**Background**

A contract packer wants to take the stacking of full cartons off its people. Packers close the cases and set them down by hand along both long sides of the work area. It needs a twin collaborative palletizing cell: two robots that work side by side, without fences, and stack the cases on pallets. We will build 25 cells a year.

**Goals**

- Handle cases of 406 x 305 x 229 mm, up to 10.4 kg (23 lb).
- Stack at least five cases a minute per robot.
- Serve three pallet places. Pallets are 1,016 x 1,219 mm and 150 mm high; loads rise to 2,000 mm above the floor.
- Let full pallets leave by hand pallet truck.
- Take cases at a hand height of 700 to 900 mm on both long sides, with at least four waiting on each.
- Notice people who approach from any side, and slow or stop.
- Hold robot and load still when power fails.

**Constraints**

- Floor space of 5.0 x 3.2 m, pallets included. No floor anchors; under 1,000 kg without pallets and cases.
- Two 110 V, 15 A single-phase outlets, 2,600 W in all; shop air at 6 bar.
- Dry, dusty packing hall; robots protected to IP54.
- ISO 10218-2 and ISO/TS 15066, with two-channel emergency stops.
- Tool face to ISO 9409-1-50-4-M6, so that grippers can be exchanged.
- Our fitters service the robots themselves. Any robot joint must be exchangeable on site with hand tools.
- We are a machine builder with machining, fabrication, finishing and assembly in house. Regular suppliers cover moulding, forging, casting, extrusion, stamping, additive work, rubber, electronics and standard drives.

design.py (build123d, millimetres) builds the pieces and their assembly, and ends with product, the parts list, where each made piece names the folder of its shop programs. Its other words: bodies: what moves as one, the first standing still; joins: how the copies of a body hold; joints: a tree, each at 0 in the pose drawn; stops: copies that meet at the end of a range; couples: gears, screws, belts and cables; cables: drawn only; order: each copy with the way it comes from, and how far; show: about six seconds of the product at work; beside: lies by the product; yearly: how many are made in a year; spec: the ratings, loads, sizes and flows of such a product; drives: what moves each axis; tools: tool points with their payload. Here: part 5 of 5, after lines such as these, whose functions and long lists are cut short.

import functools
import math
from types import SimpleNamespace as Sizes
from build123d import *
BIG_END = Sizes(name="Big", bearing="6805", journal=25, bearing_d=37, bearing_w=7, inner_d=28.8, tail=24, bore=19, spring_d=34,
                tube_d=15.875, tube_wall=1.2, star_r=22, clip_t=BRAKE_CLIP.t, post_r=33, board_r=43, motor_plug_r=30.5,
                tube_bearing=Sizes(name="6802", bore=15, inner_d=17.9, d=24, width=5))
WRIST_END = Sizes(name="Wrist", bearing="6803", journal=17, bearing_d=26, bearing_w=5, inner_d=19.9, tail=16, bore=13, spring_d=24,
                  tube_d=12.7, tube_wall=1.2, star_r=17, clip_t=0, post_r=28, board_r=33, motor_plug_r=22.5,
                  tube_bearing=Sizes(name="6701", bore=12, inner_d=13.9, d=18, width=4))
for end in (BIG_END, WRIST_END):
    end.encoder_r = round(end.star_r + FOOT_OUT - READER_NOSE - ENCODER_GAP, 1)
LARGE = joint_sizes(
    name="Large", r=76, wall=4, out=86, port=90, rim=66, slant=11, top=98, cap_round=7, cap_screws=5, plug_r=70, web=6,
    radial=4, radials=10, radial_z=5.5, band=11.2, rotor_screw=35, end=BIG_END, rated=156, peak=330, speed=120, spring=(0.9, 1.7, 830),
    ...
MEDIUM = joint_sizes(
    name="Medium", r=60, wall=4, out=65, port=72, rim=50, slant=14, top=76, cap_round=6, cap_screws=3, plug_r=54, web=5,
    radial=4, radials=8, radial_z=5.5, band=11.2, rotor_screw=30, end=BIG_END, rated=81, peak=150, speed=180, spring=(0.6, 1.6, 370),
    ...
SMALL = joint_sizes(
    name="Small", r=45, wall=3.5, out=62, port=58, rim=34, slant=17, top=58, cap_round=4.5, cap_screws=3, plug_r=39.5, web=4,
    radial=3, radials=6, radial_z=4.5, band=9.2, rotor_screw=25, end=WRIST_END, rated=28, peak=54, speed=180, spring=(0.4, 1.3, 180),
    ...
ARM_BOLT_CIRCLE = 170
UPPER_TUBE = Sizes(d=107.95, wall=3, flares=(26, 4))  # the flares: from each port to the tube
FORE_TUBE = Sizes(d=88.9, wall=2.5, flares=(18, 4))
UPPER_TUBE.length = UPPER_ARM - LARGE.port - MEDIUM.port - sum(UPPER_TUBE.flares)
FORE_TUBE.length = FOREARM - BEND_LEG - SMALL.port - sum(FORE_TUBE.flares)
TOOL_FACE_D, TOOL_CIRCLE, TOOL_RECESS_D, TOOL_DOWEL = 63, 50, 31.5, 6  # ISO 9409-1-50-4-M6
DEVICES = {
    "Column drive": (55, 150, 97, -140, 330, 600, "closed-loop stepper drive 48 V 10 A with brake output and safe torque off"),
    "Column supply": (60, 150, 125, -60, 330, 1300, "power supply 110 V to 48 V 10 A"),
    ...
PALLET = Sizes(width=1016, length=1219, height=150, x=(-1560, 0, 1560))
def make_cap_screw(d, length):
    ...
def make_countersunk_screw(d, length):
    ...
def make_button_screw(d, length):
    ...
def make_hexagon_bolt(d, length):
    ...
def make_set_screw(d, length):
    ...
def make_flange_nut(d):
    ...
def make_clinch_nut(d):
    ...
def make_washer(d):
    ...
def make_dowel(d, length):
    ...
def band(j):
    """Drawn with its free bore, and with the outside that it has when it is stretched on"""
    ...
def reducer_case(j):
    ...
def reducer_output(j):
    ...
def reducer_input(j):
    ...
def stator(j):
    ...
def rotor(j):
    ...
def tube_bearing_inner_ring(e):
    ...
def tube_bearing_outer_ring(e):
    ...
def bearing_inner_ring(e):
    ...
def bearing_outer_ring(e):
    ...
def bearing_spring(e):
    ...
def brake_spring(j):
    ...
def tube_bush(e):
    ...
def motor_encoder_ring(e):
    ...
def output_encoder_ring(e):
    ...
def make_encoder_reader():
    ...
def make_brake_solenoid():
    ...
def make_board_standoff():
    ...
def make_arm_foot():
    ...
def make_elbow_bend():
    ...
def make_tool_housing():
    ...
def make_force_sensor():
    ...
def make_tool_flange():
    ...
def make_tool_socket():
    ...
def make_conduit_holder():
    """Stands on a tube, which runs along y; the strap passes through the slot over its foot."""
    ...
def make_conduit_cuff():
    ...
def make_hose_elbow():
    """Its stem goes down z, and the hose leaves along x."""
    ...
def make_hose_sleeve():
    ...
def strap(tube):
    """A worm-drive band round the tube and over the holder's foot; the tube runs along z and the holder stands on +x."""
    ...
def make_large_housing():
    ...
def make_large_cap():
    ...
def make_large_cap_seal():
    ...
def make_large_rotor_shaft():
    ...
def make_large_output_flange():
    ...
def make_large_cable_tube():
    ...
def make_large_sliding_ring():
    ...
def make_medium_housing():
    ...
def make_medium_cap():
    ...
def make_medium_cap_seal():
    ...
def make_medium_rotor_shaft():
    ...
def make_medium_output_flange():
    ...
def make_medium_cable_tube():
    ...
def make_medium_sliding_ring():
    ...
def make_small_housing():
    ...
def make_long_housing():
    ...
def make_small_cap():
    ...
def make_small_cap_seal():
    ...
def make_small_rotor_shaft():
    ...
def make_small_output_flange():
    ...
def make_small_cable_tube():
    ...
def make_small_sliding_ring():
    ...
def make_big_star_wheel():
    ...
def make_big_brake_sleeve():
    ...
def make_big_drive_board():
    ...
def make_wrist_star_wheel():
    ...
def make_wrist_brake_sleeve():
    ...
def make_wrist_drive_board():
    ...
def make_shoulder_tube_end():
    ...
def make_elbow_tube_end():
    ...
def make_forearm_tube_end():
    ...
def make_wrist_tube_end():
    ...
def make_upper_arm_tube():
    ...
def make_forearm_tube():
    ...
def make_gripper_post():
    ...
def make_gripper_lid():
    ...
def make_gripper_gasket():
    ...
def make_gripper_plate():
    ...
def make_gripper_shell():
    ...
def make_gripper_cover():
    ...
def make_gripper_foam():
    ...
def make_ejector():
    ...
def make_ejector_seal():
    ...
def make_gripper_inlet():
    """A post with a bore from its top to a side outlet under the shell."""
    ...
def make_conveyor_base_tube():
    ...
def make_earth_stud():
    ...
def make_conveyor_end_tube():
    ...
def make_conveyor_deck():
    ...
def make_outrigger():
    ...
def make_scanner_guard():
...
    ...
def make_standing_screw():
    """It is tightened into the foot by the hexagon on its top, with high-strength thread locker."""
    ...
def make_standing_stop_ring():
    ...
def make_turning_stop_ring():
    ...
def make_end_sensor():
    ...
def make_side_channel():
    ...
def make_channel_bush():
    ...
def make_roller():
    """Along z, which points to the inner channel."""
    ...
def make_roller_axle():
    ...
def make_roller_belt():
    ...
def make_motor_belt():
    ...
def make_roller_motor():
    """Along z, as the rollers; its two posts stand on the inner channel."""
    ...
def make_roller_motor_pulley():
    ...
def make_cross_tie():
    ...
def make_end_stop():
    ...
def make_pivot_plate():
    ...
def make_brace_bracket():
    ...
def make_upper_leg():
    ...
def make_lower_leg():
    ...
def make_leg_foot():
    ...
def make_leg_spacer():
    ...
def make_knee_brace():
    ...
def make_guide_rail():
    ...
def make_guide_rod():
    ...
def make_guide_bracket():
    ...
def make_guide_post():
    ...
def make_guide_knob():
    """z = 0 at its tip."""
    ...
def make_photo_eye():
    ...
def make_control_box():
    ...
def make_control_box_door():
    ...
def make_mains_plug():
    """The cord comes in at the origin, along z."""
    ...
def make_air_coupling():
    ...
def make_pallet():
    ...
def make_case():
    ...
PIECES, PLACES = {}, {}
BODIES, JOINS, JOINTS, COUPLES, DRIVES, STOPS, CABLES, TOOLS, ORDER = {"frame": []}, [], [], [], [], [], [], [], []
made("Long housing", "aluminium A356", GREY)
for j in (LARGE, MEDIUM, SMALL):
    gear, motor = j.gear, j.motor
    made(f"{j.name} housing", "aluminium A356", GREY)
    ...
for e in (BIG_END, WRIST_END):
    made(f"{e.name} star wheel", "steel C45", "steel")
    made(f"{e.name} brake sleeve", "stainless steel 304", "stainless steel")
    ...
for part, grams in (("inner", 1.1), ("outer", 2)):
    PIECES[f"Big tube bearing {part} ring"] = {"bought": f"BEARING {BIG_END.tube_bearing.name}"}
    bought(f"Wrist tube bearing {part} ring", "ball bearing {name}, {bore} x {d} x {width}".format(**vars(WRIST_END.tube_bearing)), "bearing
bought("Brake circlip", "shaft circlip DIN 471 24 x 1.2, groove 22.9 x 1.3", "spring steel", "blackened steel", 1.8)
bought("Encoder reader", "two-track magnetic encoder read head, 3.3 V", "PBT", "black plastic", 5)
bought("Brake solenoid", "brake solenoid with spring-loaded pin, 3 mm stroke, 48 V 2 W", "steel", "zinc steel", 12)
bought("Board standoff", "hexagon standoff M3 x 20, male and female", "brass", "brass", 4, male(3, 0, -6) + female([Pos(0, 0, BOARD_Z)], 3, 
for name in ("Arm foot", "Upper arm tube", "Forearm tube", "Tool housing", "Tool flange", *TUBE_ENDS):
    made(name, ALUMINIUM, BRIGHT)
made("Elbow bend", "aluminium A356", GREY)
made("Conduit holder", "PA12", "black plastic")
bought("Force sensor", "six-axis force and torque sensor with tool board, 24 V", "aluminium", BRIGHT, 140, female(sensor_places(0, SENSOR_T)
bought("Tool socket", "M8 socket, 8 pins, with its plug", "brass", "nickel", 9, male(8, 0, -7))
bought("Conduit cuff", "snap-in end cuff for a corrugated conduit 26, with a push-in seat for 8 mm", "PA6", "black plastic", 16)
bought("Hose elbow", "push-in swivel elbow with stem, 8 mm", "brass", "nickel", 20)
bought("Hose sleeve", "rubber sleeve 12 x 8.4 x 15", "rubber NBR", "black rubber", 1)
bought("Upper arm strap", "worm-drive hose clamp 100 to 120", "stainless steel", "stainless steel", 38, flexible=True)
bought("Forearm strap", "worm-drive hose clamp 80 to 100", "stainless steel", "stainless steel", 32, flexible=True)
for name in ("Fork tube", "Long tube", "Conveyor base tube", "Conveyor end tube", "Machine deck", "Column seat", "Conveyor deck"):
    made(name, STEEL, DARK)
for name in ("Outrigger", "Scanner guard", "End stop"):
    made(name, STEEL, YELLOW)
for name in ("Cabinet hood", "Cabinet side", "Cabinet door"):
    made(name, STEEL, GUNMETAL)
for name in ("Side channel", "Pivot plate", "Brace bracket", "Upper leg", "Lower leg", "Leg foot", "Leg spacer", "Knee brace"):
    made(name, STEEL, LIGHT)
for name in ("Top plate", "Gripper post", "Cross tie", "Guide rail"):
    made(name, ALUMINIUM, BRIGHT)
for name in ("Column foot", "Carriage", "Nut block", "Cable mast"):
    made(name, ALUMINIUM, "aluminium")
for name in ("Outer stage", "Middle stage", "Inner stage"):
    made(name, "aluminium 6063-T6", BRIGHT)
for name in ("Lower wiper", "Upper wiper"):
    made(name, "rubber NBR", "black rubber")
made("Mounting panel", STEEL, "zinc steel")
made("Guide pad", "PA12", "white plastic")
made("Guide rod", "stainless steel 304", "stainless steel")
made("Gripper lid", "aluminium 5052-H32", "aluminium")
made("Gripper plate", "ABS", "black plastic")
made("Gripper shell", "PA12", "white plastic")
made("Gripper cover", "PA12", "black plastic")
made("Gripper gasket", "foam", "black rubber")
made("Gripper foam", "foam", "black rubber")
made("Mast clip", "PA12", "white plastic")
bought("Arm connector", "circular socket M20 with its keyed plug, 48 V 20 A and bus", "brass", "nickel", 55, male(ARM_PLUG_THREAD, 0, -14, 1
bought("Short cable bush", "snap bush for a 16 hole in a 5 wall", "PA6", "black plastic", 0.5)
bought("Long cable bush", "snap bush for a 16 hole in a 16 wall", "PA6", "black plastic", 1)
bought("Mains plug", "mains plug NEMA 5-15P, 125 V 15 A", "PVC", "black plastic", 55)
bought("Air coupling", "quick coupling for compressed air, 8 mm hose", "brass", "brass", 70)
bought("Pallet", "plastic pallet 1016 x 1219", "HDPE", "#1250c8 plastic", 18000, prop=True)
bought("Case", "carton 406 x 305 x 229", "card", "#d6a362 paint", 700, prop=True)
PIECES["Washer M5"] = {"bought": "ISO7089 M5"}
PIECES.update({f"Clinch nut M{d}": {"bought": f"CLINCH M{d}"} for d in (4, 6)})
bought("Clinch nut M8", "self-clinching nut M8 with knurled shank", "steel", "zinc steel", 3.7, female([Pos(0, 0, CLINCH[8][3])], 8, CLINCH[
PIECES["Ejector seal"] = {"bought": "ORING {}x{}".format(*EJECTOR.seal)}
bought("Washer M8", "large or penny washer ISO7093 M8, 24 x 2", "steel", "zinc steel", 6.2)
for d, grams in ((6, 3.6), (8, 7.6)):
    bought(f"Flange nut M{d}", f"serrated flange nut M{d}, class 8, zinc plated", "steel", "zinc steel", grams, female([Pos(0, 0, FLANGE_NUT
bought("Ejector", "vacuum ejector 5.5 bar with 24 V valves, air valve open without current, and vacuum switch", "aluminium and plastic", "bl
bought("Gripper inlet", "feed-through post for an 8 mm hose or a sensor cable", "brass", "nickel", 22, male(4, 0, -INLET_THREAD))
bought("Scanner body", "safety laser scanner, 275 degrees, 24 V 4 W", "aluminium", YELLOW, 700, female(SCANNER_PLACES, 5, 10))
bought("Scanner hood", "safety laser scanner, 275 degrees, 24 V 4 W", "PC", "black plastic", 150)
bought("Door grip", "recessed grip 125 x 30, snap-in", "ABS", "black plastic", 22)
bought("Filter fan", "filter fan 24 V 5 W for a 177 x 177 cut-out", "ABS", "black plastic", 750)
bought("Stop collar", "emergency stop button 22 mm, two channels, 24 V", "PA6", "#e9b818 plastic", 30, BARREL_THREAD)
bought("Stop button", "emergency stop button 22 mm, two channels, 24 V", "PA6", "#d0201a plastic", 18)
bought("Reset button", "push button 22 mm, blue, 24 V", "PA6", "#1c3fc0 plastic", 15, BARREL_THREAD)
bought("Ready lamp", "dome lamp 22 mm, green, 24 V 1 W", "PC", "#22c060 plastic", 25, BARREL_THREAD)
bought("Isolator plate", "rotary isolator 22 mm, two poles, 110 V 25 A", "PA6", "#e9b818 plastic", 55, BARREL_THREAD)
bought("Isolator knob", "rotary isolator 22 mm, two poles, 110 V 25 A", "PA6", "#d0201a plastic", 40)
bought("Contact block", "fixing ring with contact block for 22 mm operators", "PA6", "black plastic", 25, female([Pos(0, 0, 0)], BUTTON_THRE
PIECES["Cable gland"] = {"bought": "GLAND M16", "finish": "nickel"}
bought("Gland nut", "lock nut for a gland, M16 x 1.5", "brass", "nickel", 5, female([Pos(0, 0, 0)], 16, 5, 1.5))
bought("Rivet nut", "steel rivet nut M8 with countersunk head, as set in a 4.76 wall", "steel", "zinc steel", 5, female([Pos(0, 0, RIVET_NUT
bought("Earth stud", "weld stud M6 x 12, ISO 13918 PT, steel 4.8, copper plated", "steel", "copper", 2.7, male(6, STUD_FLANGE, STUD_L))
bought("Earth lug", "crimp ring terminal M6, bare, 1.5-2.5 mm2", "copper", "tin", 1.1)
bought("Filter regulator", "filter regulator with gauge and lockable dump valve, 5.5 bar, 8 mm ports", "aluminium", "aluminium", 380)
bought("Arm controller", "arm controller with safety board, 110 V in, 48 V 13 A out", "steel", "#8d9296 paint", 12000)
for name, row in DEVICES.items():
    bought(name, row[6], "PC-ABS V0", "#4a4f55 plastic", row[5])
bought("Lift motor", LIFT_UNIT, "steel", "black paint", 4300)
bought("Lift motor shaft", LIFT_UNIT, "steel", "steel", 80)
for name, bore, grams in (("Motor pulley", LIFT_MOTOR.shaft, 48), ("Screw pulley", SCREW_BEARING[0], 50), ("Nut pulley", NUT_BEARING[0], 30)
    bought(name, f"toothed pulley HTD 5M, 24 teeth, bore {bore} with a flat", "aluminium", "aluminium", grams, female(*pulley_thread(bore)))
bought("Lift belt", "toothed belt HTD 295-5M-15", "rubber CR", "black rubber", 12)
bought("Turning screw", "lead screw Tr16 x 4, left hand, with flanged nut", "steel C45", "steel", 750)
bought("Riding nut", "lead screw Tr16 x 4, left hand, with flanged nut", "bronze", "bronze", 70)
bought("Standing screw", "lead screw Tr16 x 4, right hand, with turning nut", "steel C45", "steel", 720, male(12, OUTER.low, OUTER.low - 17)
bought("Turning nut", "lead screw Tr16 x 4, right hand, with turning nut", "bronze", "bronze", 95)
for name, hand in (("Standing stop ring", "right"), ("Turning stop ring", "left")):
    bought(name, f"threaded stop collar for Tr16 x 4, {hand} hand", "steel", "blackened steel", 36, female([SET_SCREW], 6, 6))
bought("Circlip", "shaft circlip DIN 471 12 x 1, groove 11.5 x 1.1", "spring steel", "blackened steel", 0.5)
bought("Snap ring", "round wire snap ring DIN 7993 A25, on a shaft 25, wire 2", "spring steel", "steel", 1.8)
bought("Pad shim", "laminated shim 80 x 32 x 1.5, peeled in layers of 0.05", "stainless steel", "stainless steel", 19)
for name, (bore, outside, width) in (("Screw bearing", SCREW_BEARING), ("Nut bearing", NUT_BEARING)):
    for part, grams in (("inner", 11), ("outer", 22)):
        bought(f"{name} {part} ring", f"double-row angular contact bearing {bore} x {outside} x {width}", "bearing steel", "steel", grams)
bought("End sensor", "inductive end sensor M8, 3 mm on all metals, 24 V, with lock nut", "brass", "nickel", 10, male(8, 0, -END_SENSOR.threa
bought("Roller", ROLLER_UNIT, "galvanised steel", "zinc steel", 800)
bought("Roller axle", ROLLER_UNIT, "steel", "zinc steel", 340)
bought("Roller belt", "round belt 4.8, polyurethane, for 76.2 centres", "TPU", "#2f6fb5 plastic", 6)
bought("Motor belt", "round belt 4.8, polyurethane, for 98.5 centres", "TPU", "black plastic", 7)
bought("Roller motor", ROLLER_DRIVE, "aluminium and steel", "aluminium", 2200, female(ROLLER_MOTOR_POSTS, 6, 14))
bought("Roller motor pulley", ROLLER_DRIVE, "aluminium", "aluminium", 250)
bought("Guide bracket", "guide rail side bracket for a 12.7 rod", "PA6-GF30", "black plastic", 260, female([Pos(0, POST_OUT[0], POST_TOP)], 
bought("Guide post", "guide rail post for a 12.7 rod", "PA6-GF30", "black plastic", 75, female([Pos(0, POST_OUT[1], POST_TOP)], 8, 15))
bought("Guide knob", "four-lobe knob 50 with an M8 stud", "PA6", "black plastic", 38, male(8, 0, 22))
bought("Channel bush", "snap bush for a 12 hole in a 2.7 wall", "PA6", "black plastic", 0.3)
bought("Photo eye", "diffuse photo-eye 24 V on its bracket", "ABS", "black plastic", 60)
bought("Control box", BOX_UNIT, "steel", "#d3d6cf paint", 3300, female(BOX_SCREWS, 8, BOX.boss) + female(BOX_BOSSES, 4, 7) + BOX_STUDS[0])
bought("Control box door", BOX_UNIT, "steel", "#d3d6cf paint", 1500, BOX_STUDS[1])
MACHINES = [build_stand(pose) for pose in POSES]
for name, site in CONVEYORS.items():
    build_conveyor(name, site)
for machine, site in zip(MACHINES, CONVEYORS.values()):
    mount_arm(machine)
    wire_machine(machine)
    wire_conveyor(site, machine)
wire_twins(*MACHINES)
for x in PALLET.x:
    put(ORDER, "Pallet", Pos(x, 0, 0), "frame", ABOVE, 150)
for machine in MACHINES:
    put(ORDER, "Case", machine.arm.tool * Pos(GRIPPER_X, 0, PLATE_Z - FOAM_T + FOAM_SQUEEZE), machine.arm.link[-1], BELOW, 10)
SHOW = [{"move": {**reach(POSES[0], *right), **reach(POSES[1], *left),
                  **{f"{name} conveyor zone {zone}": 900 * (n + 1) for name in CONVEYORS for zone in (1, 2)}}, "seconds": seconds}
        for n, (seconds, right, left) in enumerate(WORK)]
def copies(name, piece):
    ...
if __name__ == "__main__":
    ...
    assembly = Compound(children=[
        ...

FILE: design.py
        *copies("Washer M5", make_washer(5)),  # Washer M5
        *copies("Cap screw M5x20", make_cap_screw(5, 20)),  # Cap screw M5x20
        *copies("Nut pulley", make_nut_pulley()),  # Nut pulley
        *copies("Set screw M4x5", make_set_screw(4, 5)),  # Set screw M4x5
        *copies("Screw pulley", make_screw_pulley()),  # Screw pulley
        *copies("Motor pulley", make_motor_pulley()),  # Motor pulley
        *copies("Lift belt", make_lift_belt()),  # Lift belt
        *copies("Column foot", make_column_foot()),  # Column foot
        *copies("Standing screw", make_standing_screw()),  # Standing screw
        *copies("Standing stop ring", make_standing_stop_ring()),  # Standing stop ring
        *copies("Set screw M6x6", make_set_screw(6, 6)),  # Set screw M6x6
        *copies("Turning stop ring", make_turning_stop_ring()),  # Turning stop ring
        *copies("Riding nut", make_riding_nut()),  # Riding nut
        *copies("Nut block", make_nut_block()),  # Nut block
        *copies("Cable mast", make_cable_mast()),  # Cable mast
        *copies("Mast clip", make_mast_clip()),  # Mast clip
        *copies("Inner stage", make_inner_stage()),  # Inner stage
        *copies("Countersunk screw M6x16", make_countersunk_screw(6, 16)),  # Countersunk screw M6x16
        *copies("Pad shim", make_pad_shim()),  # Pad shim
        *copies("Guide pad", make_guide_pad()),  # Guide pad
        *copies("Middle stage", make_middle_stage()),  # Middle stage
        *copies("Upper wiper", make_upper_wiper()),  # Upper wiper
        *copies("Cap screw M8x30", make_cap_screw(8, 30)),  # Cap screw M8x30
        *copies("Outer stage", make_outer_stage()),  # Outer stage
        *copies("Short cable bush", make_short_cable_bush()),  # Short cable bush
        *copies("Lower wiper", make_lower_wiper()),  # Lower wiper
        *copies("Countersunk screw M8x35", make_countersunk_screw(8, 35)),  # Countersunk screw M8x35
        *copies("Cap screw M10x30", make_cap_screw(10, 30)),  # Cap screw M10x30
        *copies("End sensor", make_end_sensor()),  # End sensor

        *copies("Arm controller", make_arm_controller()),  # Arm controller
        *copies("Hexagon bolt M6x10", make_hexagon_bolt(6, 10)),  # Hexagon bolt M6x10
        *copies("Mounting panel", make_mounting_panel()),  # Mounting panel
        *copies("Column drive", device(*DEVICES["Column drive"][:3])),  # Column drive
        *copies("Cap screw M4x8", make_cap_screw(4, 8)),  # Cap screw M4x8
        *copies("Column supply", device(*DEVICES["Column supply"][:3])),  # Column supply
        *copies("Control supply", device(*DEVICES["Control supply"][:3])),  # Control supply
        *copies("Breaker", device(*DEVICES["Breaker"][:3])),  # Breaker
        *copies("Safety relay", device(*DEVICES["Safety relay"][:3])),  # Safety relay
        *copies("Terminal block", device(*DEVICES["Terminal block"][:3])),  # Terminal block
        *copies("Filter regulator", make_filter_regulator()),  # Filter regulator
        *copies("Hexagon bolt M6x12", make_hexagon_bolt(6, 12)),  # Hexagon bolt M6x12
        *copies("Cabinet hood", make_cabinet_hood()),  # Cabinet hood
        *copies("Cabinet side", make_cabinet_side()),  # Cabinet side
        *copies("Clinch nut M6", make_clinch_nut(6)),  # Clinch nut M6
        *copies("Earth stud", make_earth_stud()),  # Earth stud
        *copies("Flange nut M6", make_flange_nut(6)),  # Flange nut M6
        *copies("Stop collar", make_stop_collar()),  # Stop collar
        *copies("Stop button", make_stop_button()),  # Stop button
        *copies("Contact block", make_contact_block()),  # Contact block
        *copies("Ready lamp", make_ready_lamp()),  # Ready lamp
        *copies("Reset button", make_reset_button()),  # Reset button
        *copies("Filter fan", make_filter_fan()),  # Filter fan
        *copies("Cable gland", make_cable_gland()),  # Cable gland
        *copies("Gland nut", make_gland_nut()),  # Gland nut
        *copies("Cabinet door", make_cabinet_door()),  # Cabinet door
        *copies("Door grip", make_door_grip()),  # Door grip
        *copies("Button screw M6x10", make_button_screw(6, 10)),  # Button screw M6x10
        *copies("Outrigger", make_outrigger()),  # Outrigger
        *copies("Hexagon bolt M8x20", make_hexagon_bolt(8, 20)),  # Hexagon bolt M8x20
        *copies("Flange nut M8", make_flange_nut(8)),  # Flange nut M8
        *copies("Scanner guard", make_scanner_guard()),  # Scanner guard
        *copies("Hexagon bolt M8x16", make_hexagon_bolt(8, 16)),  # Hexagon bolt M8x16
        *copies("Scanner body", make_scanner_body()),  # Scanner body
        *copies("Scanner hood", make_scanner_hood()),  # Scanner hood
        *copies("Button screw M5x10", make_button_screw(5, 10)),  # Button screw M5x10
        *copies("Conveyor base tube", make_conveyor_base_tube()),  # Conveyor base tube
        *copies("Conveyor end tube", make_conveyor_end_tube()),  # Conveyor end tube
        *copies("Conveyor deck", make_conveyor_deck()),  # Conveyor deck
        *copies("Washer M8", make_washer(8)),  # Washer M8
        *copies("Hexagon bolt M8x25", make_hexagon_bolt(8, 25)),  # Hexagon bolt M8x25
        *copies("Side channel", make_side_channel()),  # Side channel
        *copies("Clinch nut M4", make_clinch_nut(4)),  # Clinch nut M4
        *copies("Channel bush", make_channel_bush()),  # Channel bush
        *copies("Cross tie", make_cross_tie()),  # Cross tie
        *copies("Roller", make_roller()),  # Roller
        *copies("Roller axle", make_roller_axle()),  # Roller axle
        *copies("Roller motor", make_roller_motor()),  # Roller motor
        *copies("Roller motor pulley", make_roller_motor_pulley()),  # Roller motor pulley
        *copies("Motor belt", make_motor_belt()),  # Motor belt
        *copies("Roller belt", make_roller_belt()),  # Roller belt
        *copies("Leg spacer", make_leg_spacer()),  # Leg spacer
        *copies("Lower leg", make_lower_leg()),  # Lower leg
        *copies("Clinch nut M8", make_clinch_nut(8)),  # Clinch nut M8
        *copies("Leg foot", make_leg_foot()),  # Leg foot
        *copies("Upper leg", make_upper_leg()),  # Upper leg
        *copies("Hexagon bolt M8x12", make_hexagon_bolt(8, 12)),  # Hexagon bolt M8x12
        *copies("Pivot plate", make_pivot_plate()),  # Pivot plate
        *copies("Knee brace", make_knee_brace()),  # Knee brace
        *copies("Brace bracket", make_brace_bracket()),  # Brace bracket
        *copies("End stop", make_end_stop()),  # End stop
        *copies("Motor card", device(*DEVICES["Motor card"][:3])),  # Motor card
        *copies("Photo eye", make_photo_eye()),  # Photo eye
        *copies("Button screw M6x12", make_button_screw(6, 12)),  # Button screw M6x12
        *copies("Guide bracket", make_guide_bracket()),  # Guide bracket
        *copies("Guide rod", make_guide_rod()),  # Guide rod
        *copies("Guide knob", make_guide_knob()),  # Guide knob
        *copies("Guide rail", make_guide_rail()),  # Guide rail
        *copies("Countersunk screw M6x25", make_countersunk_screw(6, 25)),  # Countersunk screw M6x25
        *copies("Guide post", make_guide_post()),  # Guide post
        *copies("Control box", make_control_box()),  # Control box
        *copies("Conveyor supply", device(*DEVICES["Conveyor supply"][:3])),  # Conveyor supply
        *copies("Control box door", make_control_box_door()),  # Control box door
        *copies("Isolator plate", make_isolator_plate()),  # Isolator plate
        *copies("Isolator knob", make_isolator_knob()),  # Isolator knob
        *copies("Top plate", make_top_plate()),  # Top plate
        *copies("Cap screw M8x25", make_cap_screw(8, 25)),  # Cap screw M8x25
        *copies("Dowel 8x20", make_dowel(8, 20)),  # Dowel 8x20
        *copies("Hose sleeve", make_hose_sleeve()),  # Hose sleeve
        *copies("Arm connector", make_arm_connector()),  # Arm connector
        *copies("Large housing", make_large_housing()),  # Large housing
        *copies("Large stator", stator(LARGE)),  # Large stator
        *copies("Big bearing spring", bearing_spring(BIG_END)),  # Big bearing spring
        *copies("Large reducer case", reducer_case(LARGE)),  # Large reducer case
        *copies("Large reducer output", reducer_output(LARGE)),  # Large reducer output
        *copies("Large reducer input", reducer_input(LARGE)),  # Large reducer input
        *copies("Large rotor shaft", make_large_rotor_shaft()),  # Large rotor shaft
        *copies("Big tube bearing inner ring", tube_bearing_inner_ring(BIG_END)),  # Big tube bearing inner ring
        *copies("Big tube bearing outer ring", tube_bearing_outer_ring(BIG_END)),  # Big tube bearing outer ring
        *copies("Large rotor", rotor(LARGE)),  # Large rotor
        *copies("Cap screw M4x35", make_cap_screw(4, 35)),  # Cap screw M4x35
        *copies("Big bearing inner ring", bearing_inner_ring(BIG_END)),  # Big bearing inner ring
        *copies("Big bearing outer ring", bearing_outer_ring(BIG_END)),  # Big bearing outer ring
        *copies("Large sliding ring", make_large_sliding_ring()),  # Large sliding ring
        *copies("Large output flange", make_large_output_flange()),  # Large output flange
        *copies("Large cable tube", make_large_cable_tube()),  # Large cable tube
        *copies("Big tube bush", tube_bush(BIG_END)),  # Big tube bush
        *copies("Cap screw M5x12", make_cap_screw(5, 12)),  # Cap screw M5x12
        *copies("Big brake sleeve", make_big_brake_sleeve()),  # Big brake sleeve
        *copies("Big star wheel", make_big_star_wheel()),  # Big star wheel
        *copies("Large brake spring", brake_spring(LARGE)),  # Large brake spring
        *copies("Brake circlip", make_brake_circlip()),  # Brake circlip
        *copies("Big motor encoder ring", motor_encoder_ring(BIG_END)),  # Big motor encoder ring
        *copies("Big output encoder ring", output_encoder_ring(BIG_END)),  # Big output encoder ring
        *copies("Brake solenoid", make_brake_solenoid()),  # Brake solenoid
        *copies("Encoder reader", make_encoder_reader()),  # Encoder reader
        *copies("Cap screw M3x6", make_cap_screw(3, 6)),  # Cap screw M3x6
        *copies("Board standoff", make_board_standoff()),  # Board standoff
        *copies("Big drive board", make_big_drive_board()),  # Big drive board
        *copies("Large cap", make_large_cap()),  # Large cap
        *copies("Large cap seal", make_large_cap_seal()),  # Large cap seal
        *copies("Cap screw M3x10", make_cap_screw(3, 10)),  # Cap screw M3x10
        *copies("Medium housing", make_medium_housing()),  # Medium housing
        *copies("Medium stator", stator(MEDIUM)),  # Medium stator
        *copies("Medium reducer case", reducer_case(MEDIUM)),  # Medium reducer case
        *copies("Medium reducer output", reducer_output(MEDIUM)),  # Medium reducer output
        *copies("Medium reducer input", reducer_input(MEDIUM)),  # Medium reducer input
        *copies("Medium rotor shaft", make_medium_rotor_shaft()),  # Medium rotor shaft
        *copies("Medium rotor", rotor(MEDIUM)),  # Medium rotor
        *copies("Cap screw M3x30", make_cap_screw(3, 30)),  # Cap screw M3x30
        *copies("Cap screw M4x16", make_cap_screw(4, 16)),  # Cap screw M4x16
        *copies("Medium sliding ring", make_medium_sliding_ring()),  # Medium sliding ring
        *copies("Medium output flange", make_medium_output_flange()),  # Medium output flange
        *copies("Medium cable tube", make_medium_cable_tube()),  # Medium cable tube
        *copies("Cap screw M4x10", make_cap_screw(4, 10)),  # Cap screw M4x10
        *copies("Medium brake spring", brake_spring(MEDIUM)),  # Medium brake spring
        *copies("Medium cap", make_medium_cap()),  # Medium cap
        *copies("Medium cap seal", make_medium_cap_seal()),  # Medium cap seal
        *copies("Small housing", make_small_housing()),  # Small housing
        *copies("Small stator", stator(SMALL)),  # Small stator
        *copies("Wrist bearing spring", bearing_spring(WRIST_END)),  # Wrist bearing spring
        *copies("Small reducer case", reducer_case(SMALL)),  # Small reducer case
        *copies("Small reducer output", reducer_output(SMALL)),  # Small reducer output
        *copies("Small reducer input", reducer_input(SMALL)),  # Small reducer input
        *copies("Small rotor shaft", make_small_rotor_shaft()),  # Small rotor shaft
        *copies("Wrist tube bearing inner ring", tube_bearing_inner_ring(WRIST_END)),  # Wrist tube bearing inner ring
        *copies("Wrist tube bearing outer ring", tube_bearing_outer_ring(WRIST_END)),  # Wrist tube bearing outer ring
        *copies("Small rotor", rotor(SMALL)),  # Small rotor
        *copies("Cap screw M3x25", make_cap_screw(3, 25)),  # Cap screw M3x25
        *copies("Wrist bearing inner ring", bearing_inner_ring(WRIST_END)),  # Wrist bearing inner ring
        *copies("Wrist bearing outer ring", bearing_outer_ring(WRIST_END)),  # Wrist bearing outer ring
        *copies("Cap screw M3x12", make_cap_screw(3, 12)),  # Cap screw M3x12
        *copies("Small sliding ring", make_small_sliding_ring()),  # Small sliding ring
        *copies("Small output flange", make_small_output_flange()),  # Small output flange
        *copies("Small cable tube", make_small_cable_tube()),  # Small cable tube
        *copies("Wrist tube bush", tube_bush(WRIST_END)),  # Wrist tube bush
        *copies("Cap screw M3x8", make_cap_screw(3, 8)),  # Cap screw M3x8
        *copies("Wrist brake sleeve", make_wrist_brake_sleeve()),  # Wrist brake sleeve
        *copies("Wrist star wheel", make_wrist_star_wheel()),  # Wrist star wheel
        *copies("Small brake spring", brake_spring(SMALL)),  # Small brake spring
        *copies("Wrist motor encoder ring", motor_encoder_ring(WRIST_END)),  # Wrist motor encoder ring
        *copies("Wrist output encoder ring", output_encoder_ring(WRIST_END)),  # Wrist output encoder ring
        *copies("Wrist drive board", make_wrist_drive_board()),  # Wrist drive board
        *copies("Small cap", make_small_cap()),  # Small cap
        *copies("Small cap seal", make_small_cap_seal()),  # Small cap seal
        *copies("Long housing", make_long_housing()),  # Long housing
        *copies("Arm foot", make_arm_foot()),  # Arm foot
        *copies("Countersunk screw M4x10", make_countersunk_screw(4, 10)),  # Countersunk screw M4x10
        *copies("Large band", band(LARGE)),  # Large band
        *copies("Upper arm tube", make_upper_arm_tube()),  # Upper arm tube
        *copies("Shoulder tube end", make_shoulder_tube_end()),  # Shoulder tube end
        *copies("Elbow tube end", make_elbow_tube_end()),  # Elbow tube end
        *copies("Medium band", band(MEDIUM)),  # Medium band
        *copies("Elbow bend", make_elbow_bend()),  # Elbow bend
        *copies("Forearm tube", make_forearm_tube()),  # Forearm tube
        *copies("Forearm tube end", make_forearm_tube_end()),  # Forearm tube end
        *copies("Wrist tube end", make_wrist_tube_end()),  # Wrist tube end
        *copies("Countersunk screw M3x8", make_countersunk_screw(3, 8)),  # Countersunk screw M3x8
        *copies("Small band", band(SMALL)),  # Small band
        *copies("Tool flange", make_tool_flange()),  # Tool flange
        *copies("Force sensor", make_force_sensor()),  # Force sensor
        *copies("Tool housing", make_tool_housing()),  # Tool housing
        *copies("Tool socket", make_tool_socket()),  # Tool socket
        *copies("Conduit holder", make_conduit_holder()),  # Conduit holder
        *copies("Upper arm strap", strap(UPPER_TUBE)),  # Upper arm strap
        *copies("Forearm strap", strap(FORE_TUBE)),  # Forearm strap
        *copies("Conduit cuff", make_conduit_cuff()),  # Conduit cuff
        *copies("Hose elbow", make_hose_elbow()),  # Hose elbow
        *copies("Dowel 6x12", make_dowel(6, 12)),  # Dowel 6x12
        *copies("Gripper post", make_gripper_post()),  # Gripper post
        *copies("Cap screw M6x16", make_cap_screw(6, 16)),  # Cap screw M6x16
        *copies("Gripper lid", make_gripper_lid()),  # Gripper lid
        *copies("Ejector seal", make_ejector_seal()),  # Ejector seal
        *copies("Ejector", make_ejector()),  # Ejector
        *copies("Gripper shell", make_gripper_shell()),  # Gripper shell
        *copies("Cap screw M4x12", make_cap_screw(4, 12)),  # Cap screw M4x12
        *copies("Gripper inlet", make_gripper_inlet()),  # Gripper inlet
        *copies("Gripper cover", make_gripper_cover()),  # Gripper cover
        *copies("Countersunk screw M4x12", make_countersunk_screw(4, 12)),  # Countersunk screw M4x12
        *copies("Gripper gasket", make_gripper_gasket()),  # Gripper gasket
        *copies("Gripper plate", make_gripper_plate()),  # Gripper plate
        *copies("Button screw M4x20", make_button_screw(4, 20)),  # Button screw M4x20
        *copies("Gripper foam", make_gripper_foam()),  # Gripper foam
        *copies("Air coupling", make_air_coupling()),  # Air coupling
        *copies("Mains plug", make_mains_plug()),  # Mains plug
        *copies("Pallet", make_pallet()),  # Pallet
        *copies("Case", make_case()),  # Case
    ])

product = {
    "name": "Twin collaborative palletizing cell",
    "yearly": 25,
    "pieces": {name: piece for name, piece in PIECES.items() if name in PLACES},
    "bodies": BODIES,
    "joins": JOINS,
    "joints": JOINTS,
    "couples": COUPLES,
    "drives": DRIVES,
    "stops": STOPS,
    "tools": TOOLS,
    # Rails of each machine:
    #   110 V 15 A: mains plug, isolator and breaker in the conveyor's box; from there to the conveyor supply, and by the cabinet's own breaker
    #   to the arm controller and both supplies. Earth: from both terminal blocks to studs on box, base, cabinet and every door, green leads.
    #   48 V 13 A: arm controller, up the column to the arm connector, then as red and black 1.5 mm2 wires from board to board.
    #   48 V 10 A: column supply to the column drive.    24 V 5 A: control supply.    24 V 10 A: conveyor supply.
    #   12 V 0.5 A and 3.3 V 0.2 A: made on each joint's board for its gate drivers, controller and encoder.
    #   Air 5.5 bar: coupling, filter regulator, up the column, through the conduit to the ejector.
    # Joint motors (22 A peak in the large joints' phases): the bridge on the joint's board, orange lead. Joint brakes: that board's brake switch, red and black leads.
    # Joint encoders: that board's encoder socket, grey lead. Boards and force sensor talk to the controller on the white RS-485 pair.
    # Ejector valves and vacuum switch: the tool board in the force sensor, through the tool socket and the gripper's cable.
    # Lift motor (10 A), its brake and encoder: column drive, orange hybrid cable. End sensors: its limit inputs, grey cables.
    # Stop button (orange cable), both scanners and the other machine (grey cables): two-channel inputs of the safety relay, whose outputs cut
    #   the controller's 48 V, give the column drive its safe torque off and, by the grey lead to the terminal block, break the roller motors' run signals.
    # Both scanners' slow signals: further cores of their grey cables, joined at the safety relay to the grey leads that go on
    #   to the controller's safety board and to the terminal block.
    # Reset buttons and lamp: the controller's safety board, red and black leads.
    # Fan: control supply, red and black leads. Roller motors (4 A): motor cards, orange cables:
    #   the terminal block in the conveyor's box, black cables, on to the cabinet's terminal block by the grey signal cable, and from there by a grey lead
    #   to the controller's inputs and outputs. The grey link between the cabinets' terminal blocks carries both stop channels, the scanners' slow signals and the other conveyor's signals.
    "cables": CABLES,
    "order": ORDER,
    "show": SHOW,
    "beside": [f"Pallet-{n + 1}" for n in range(len(PALLET.x))],
    "spec": {"grams": 900000, "volts": 110, "watts": 2600, "mates": [["Tool flange-1", f"PCD {TOOL_CIRCLE}"], ["Arm foot-1", f"PCD {ARM_BOLT_CIRCLE}"]]},
}
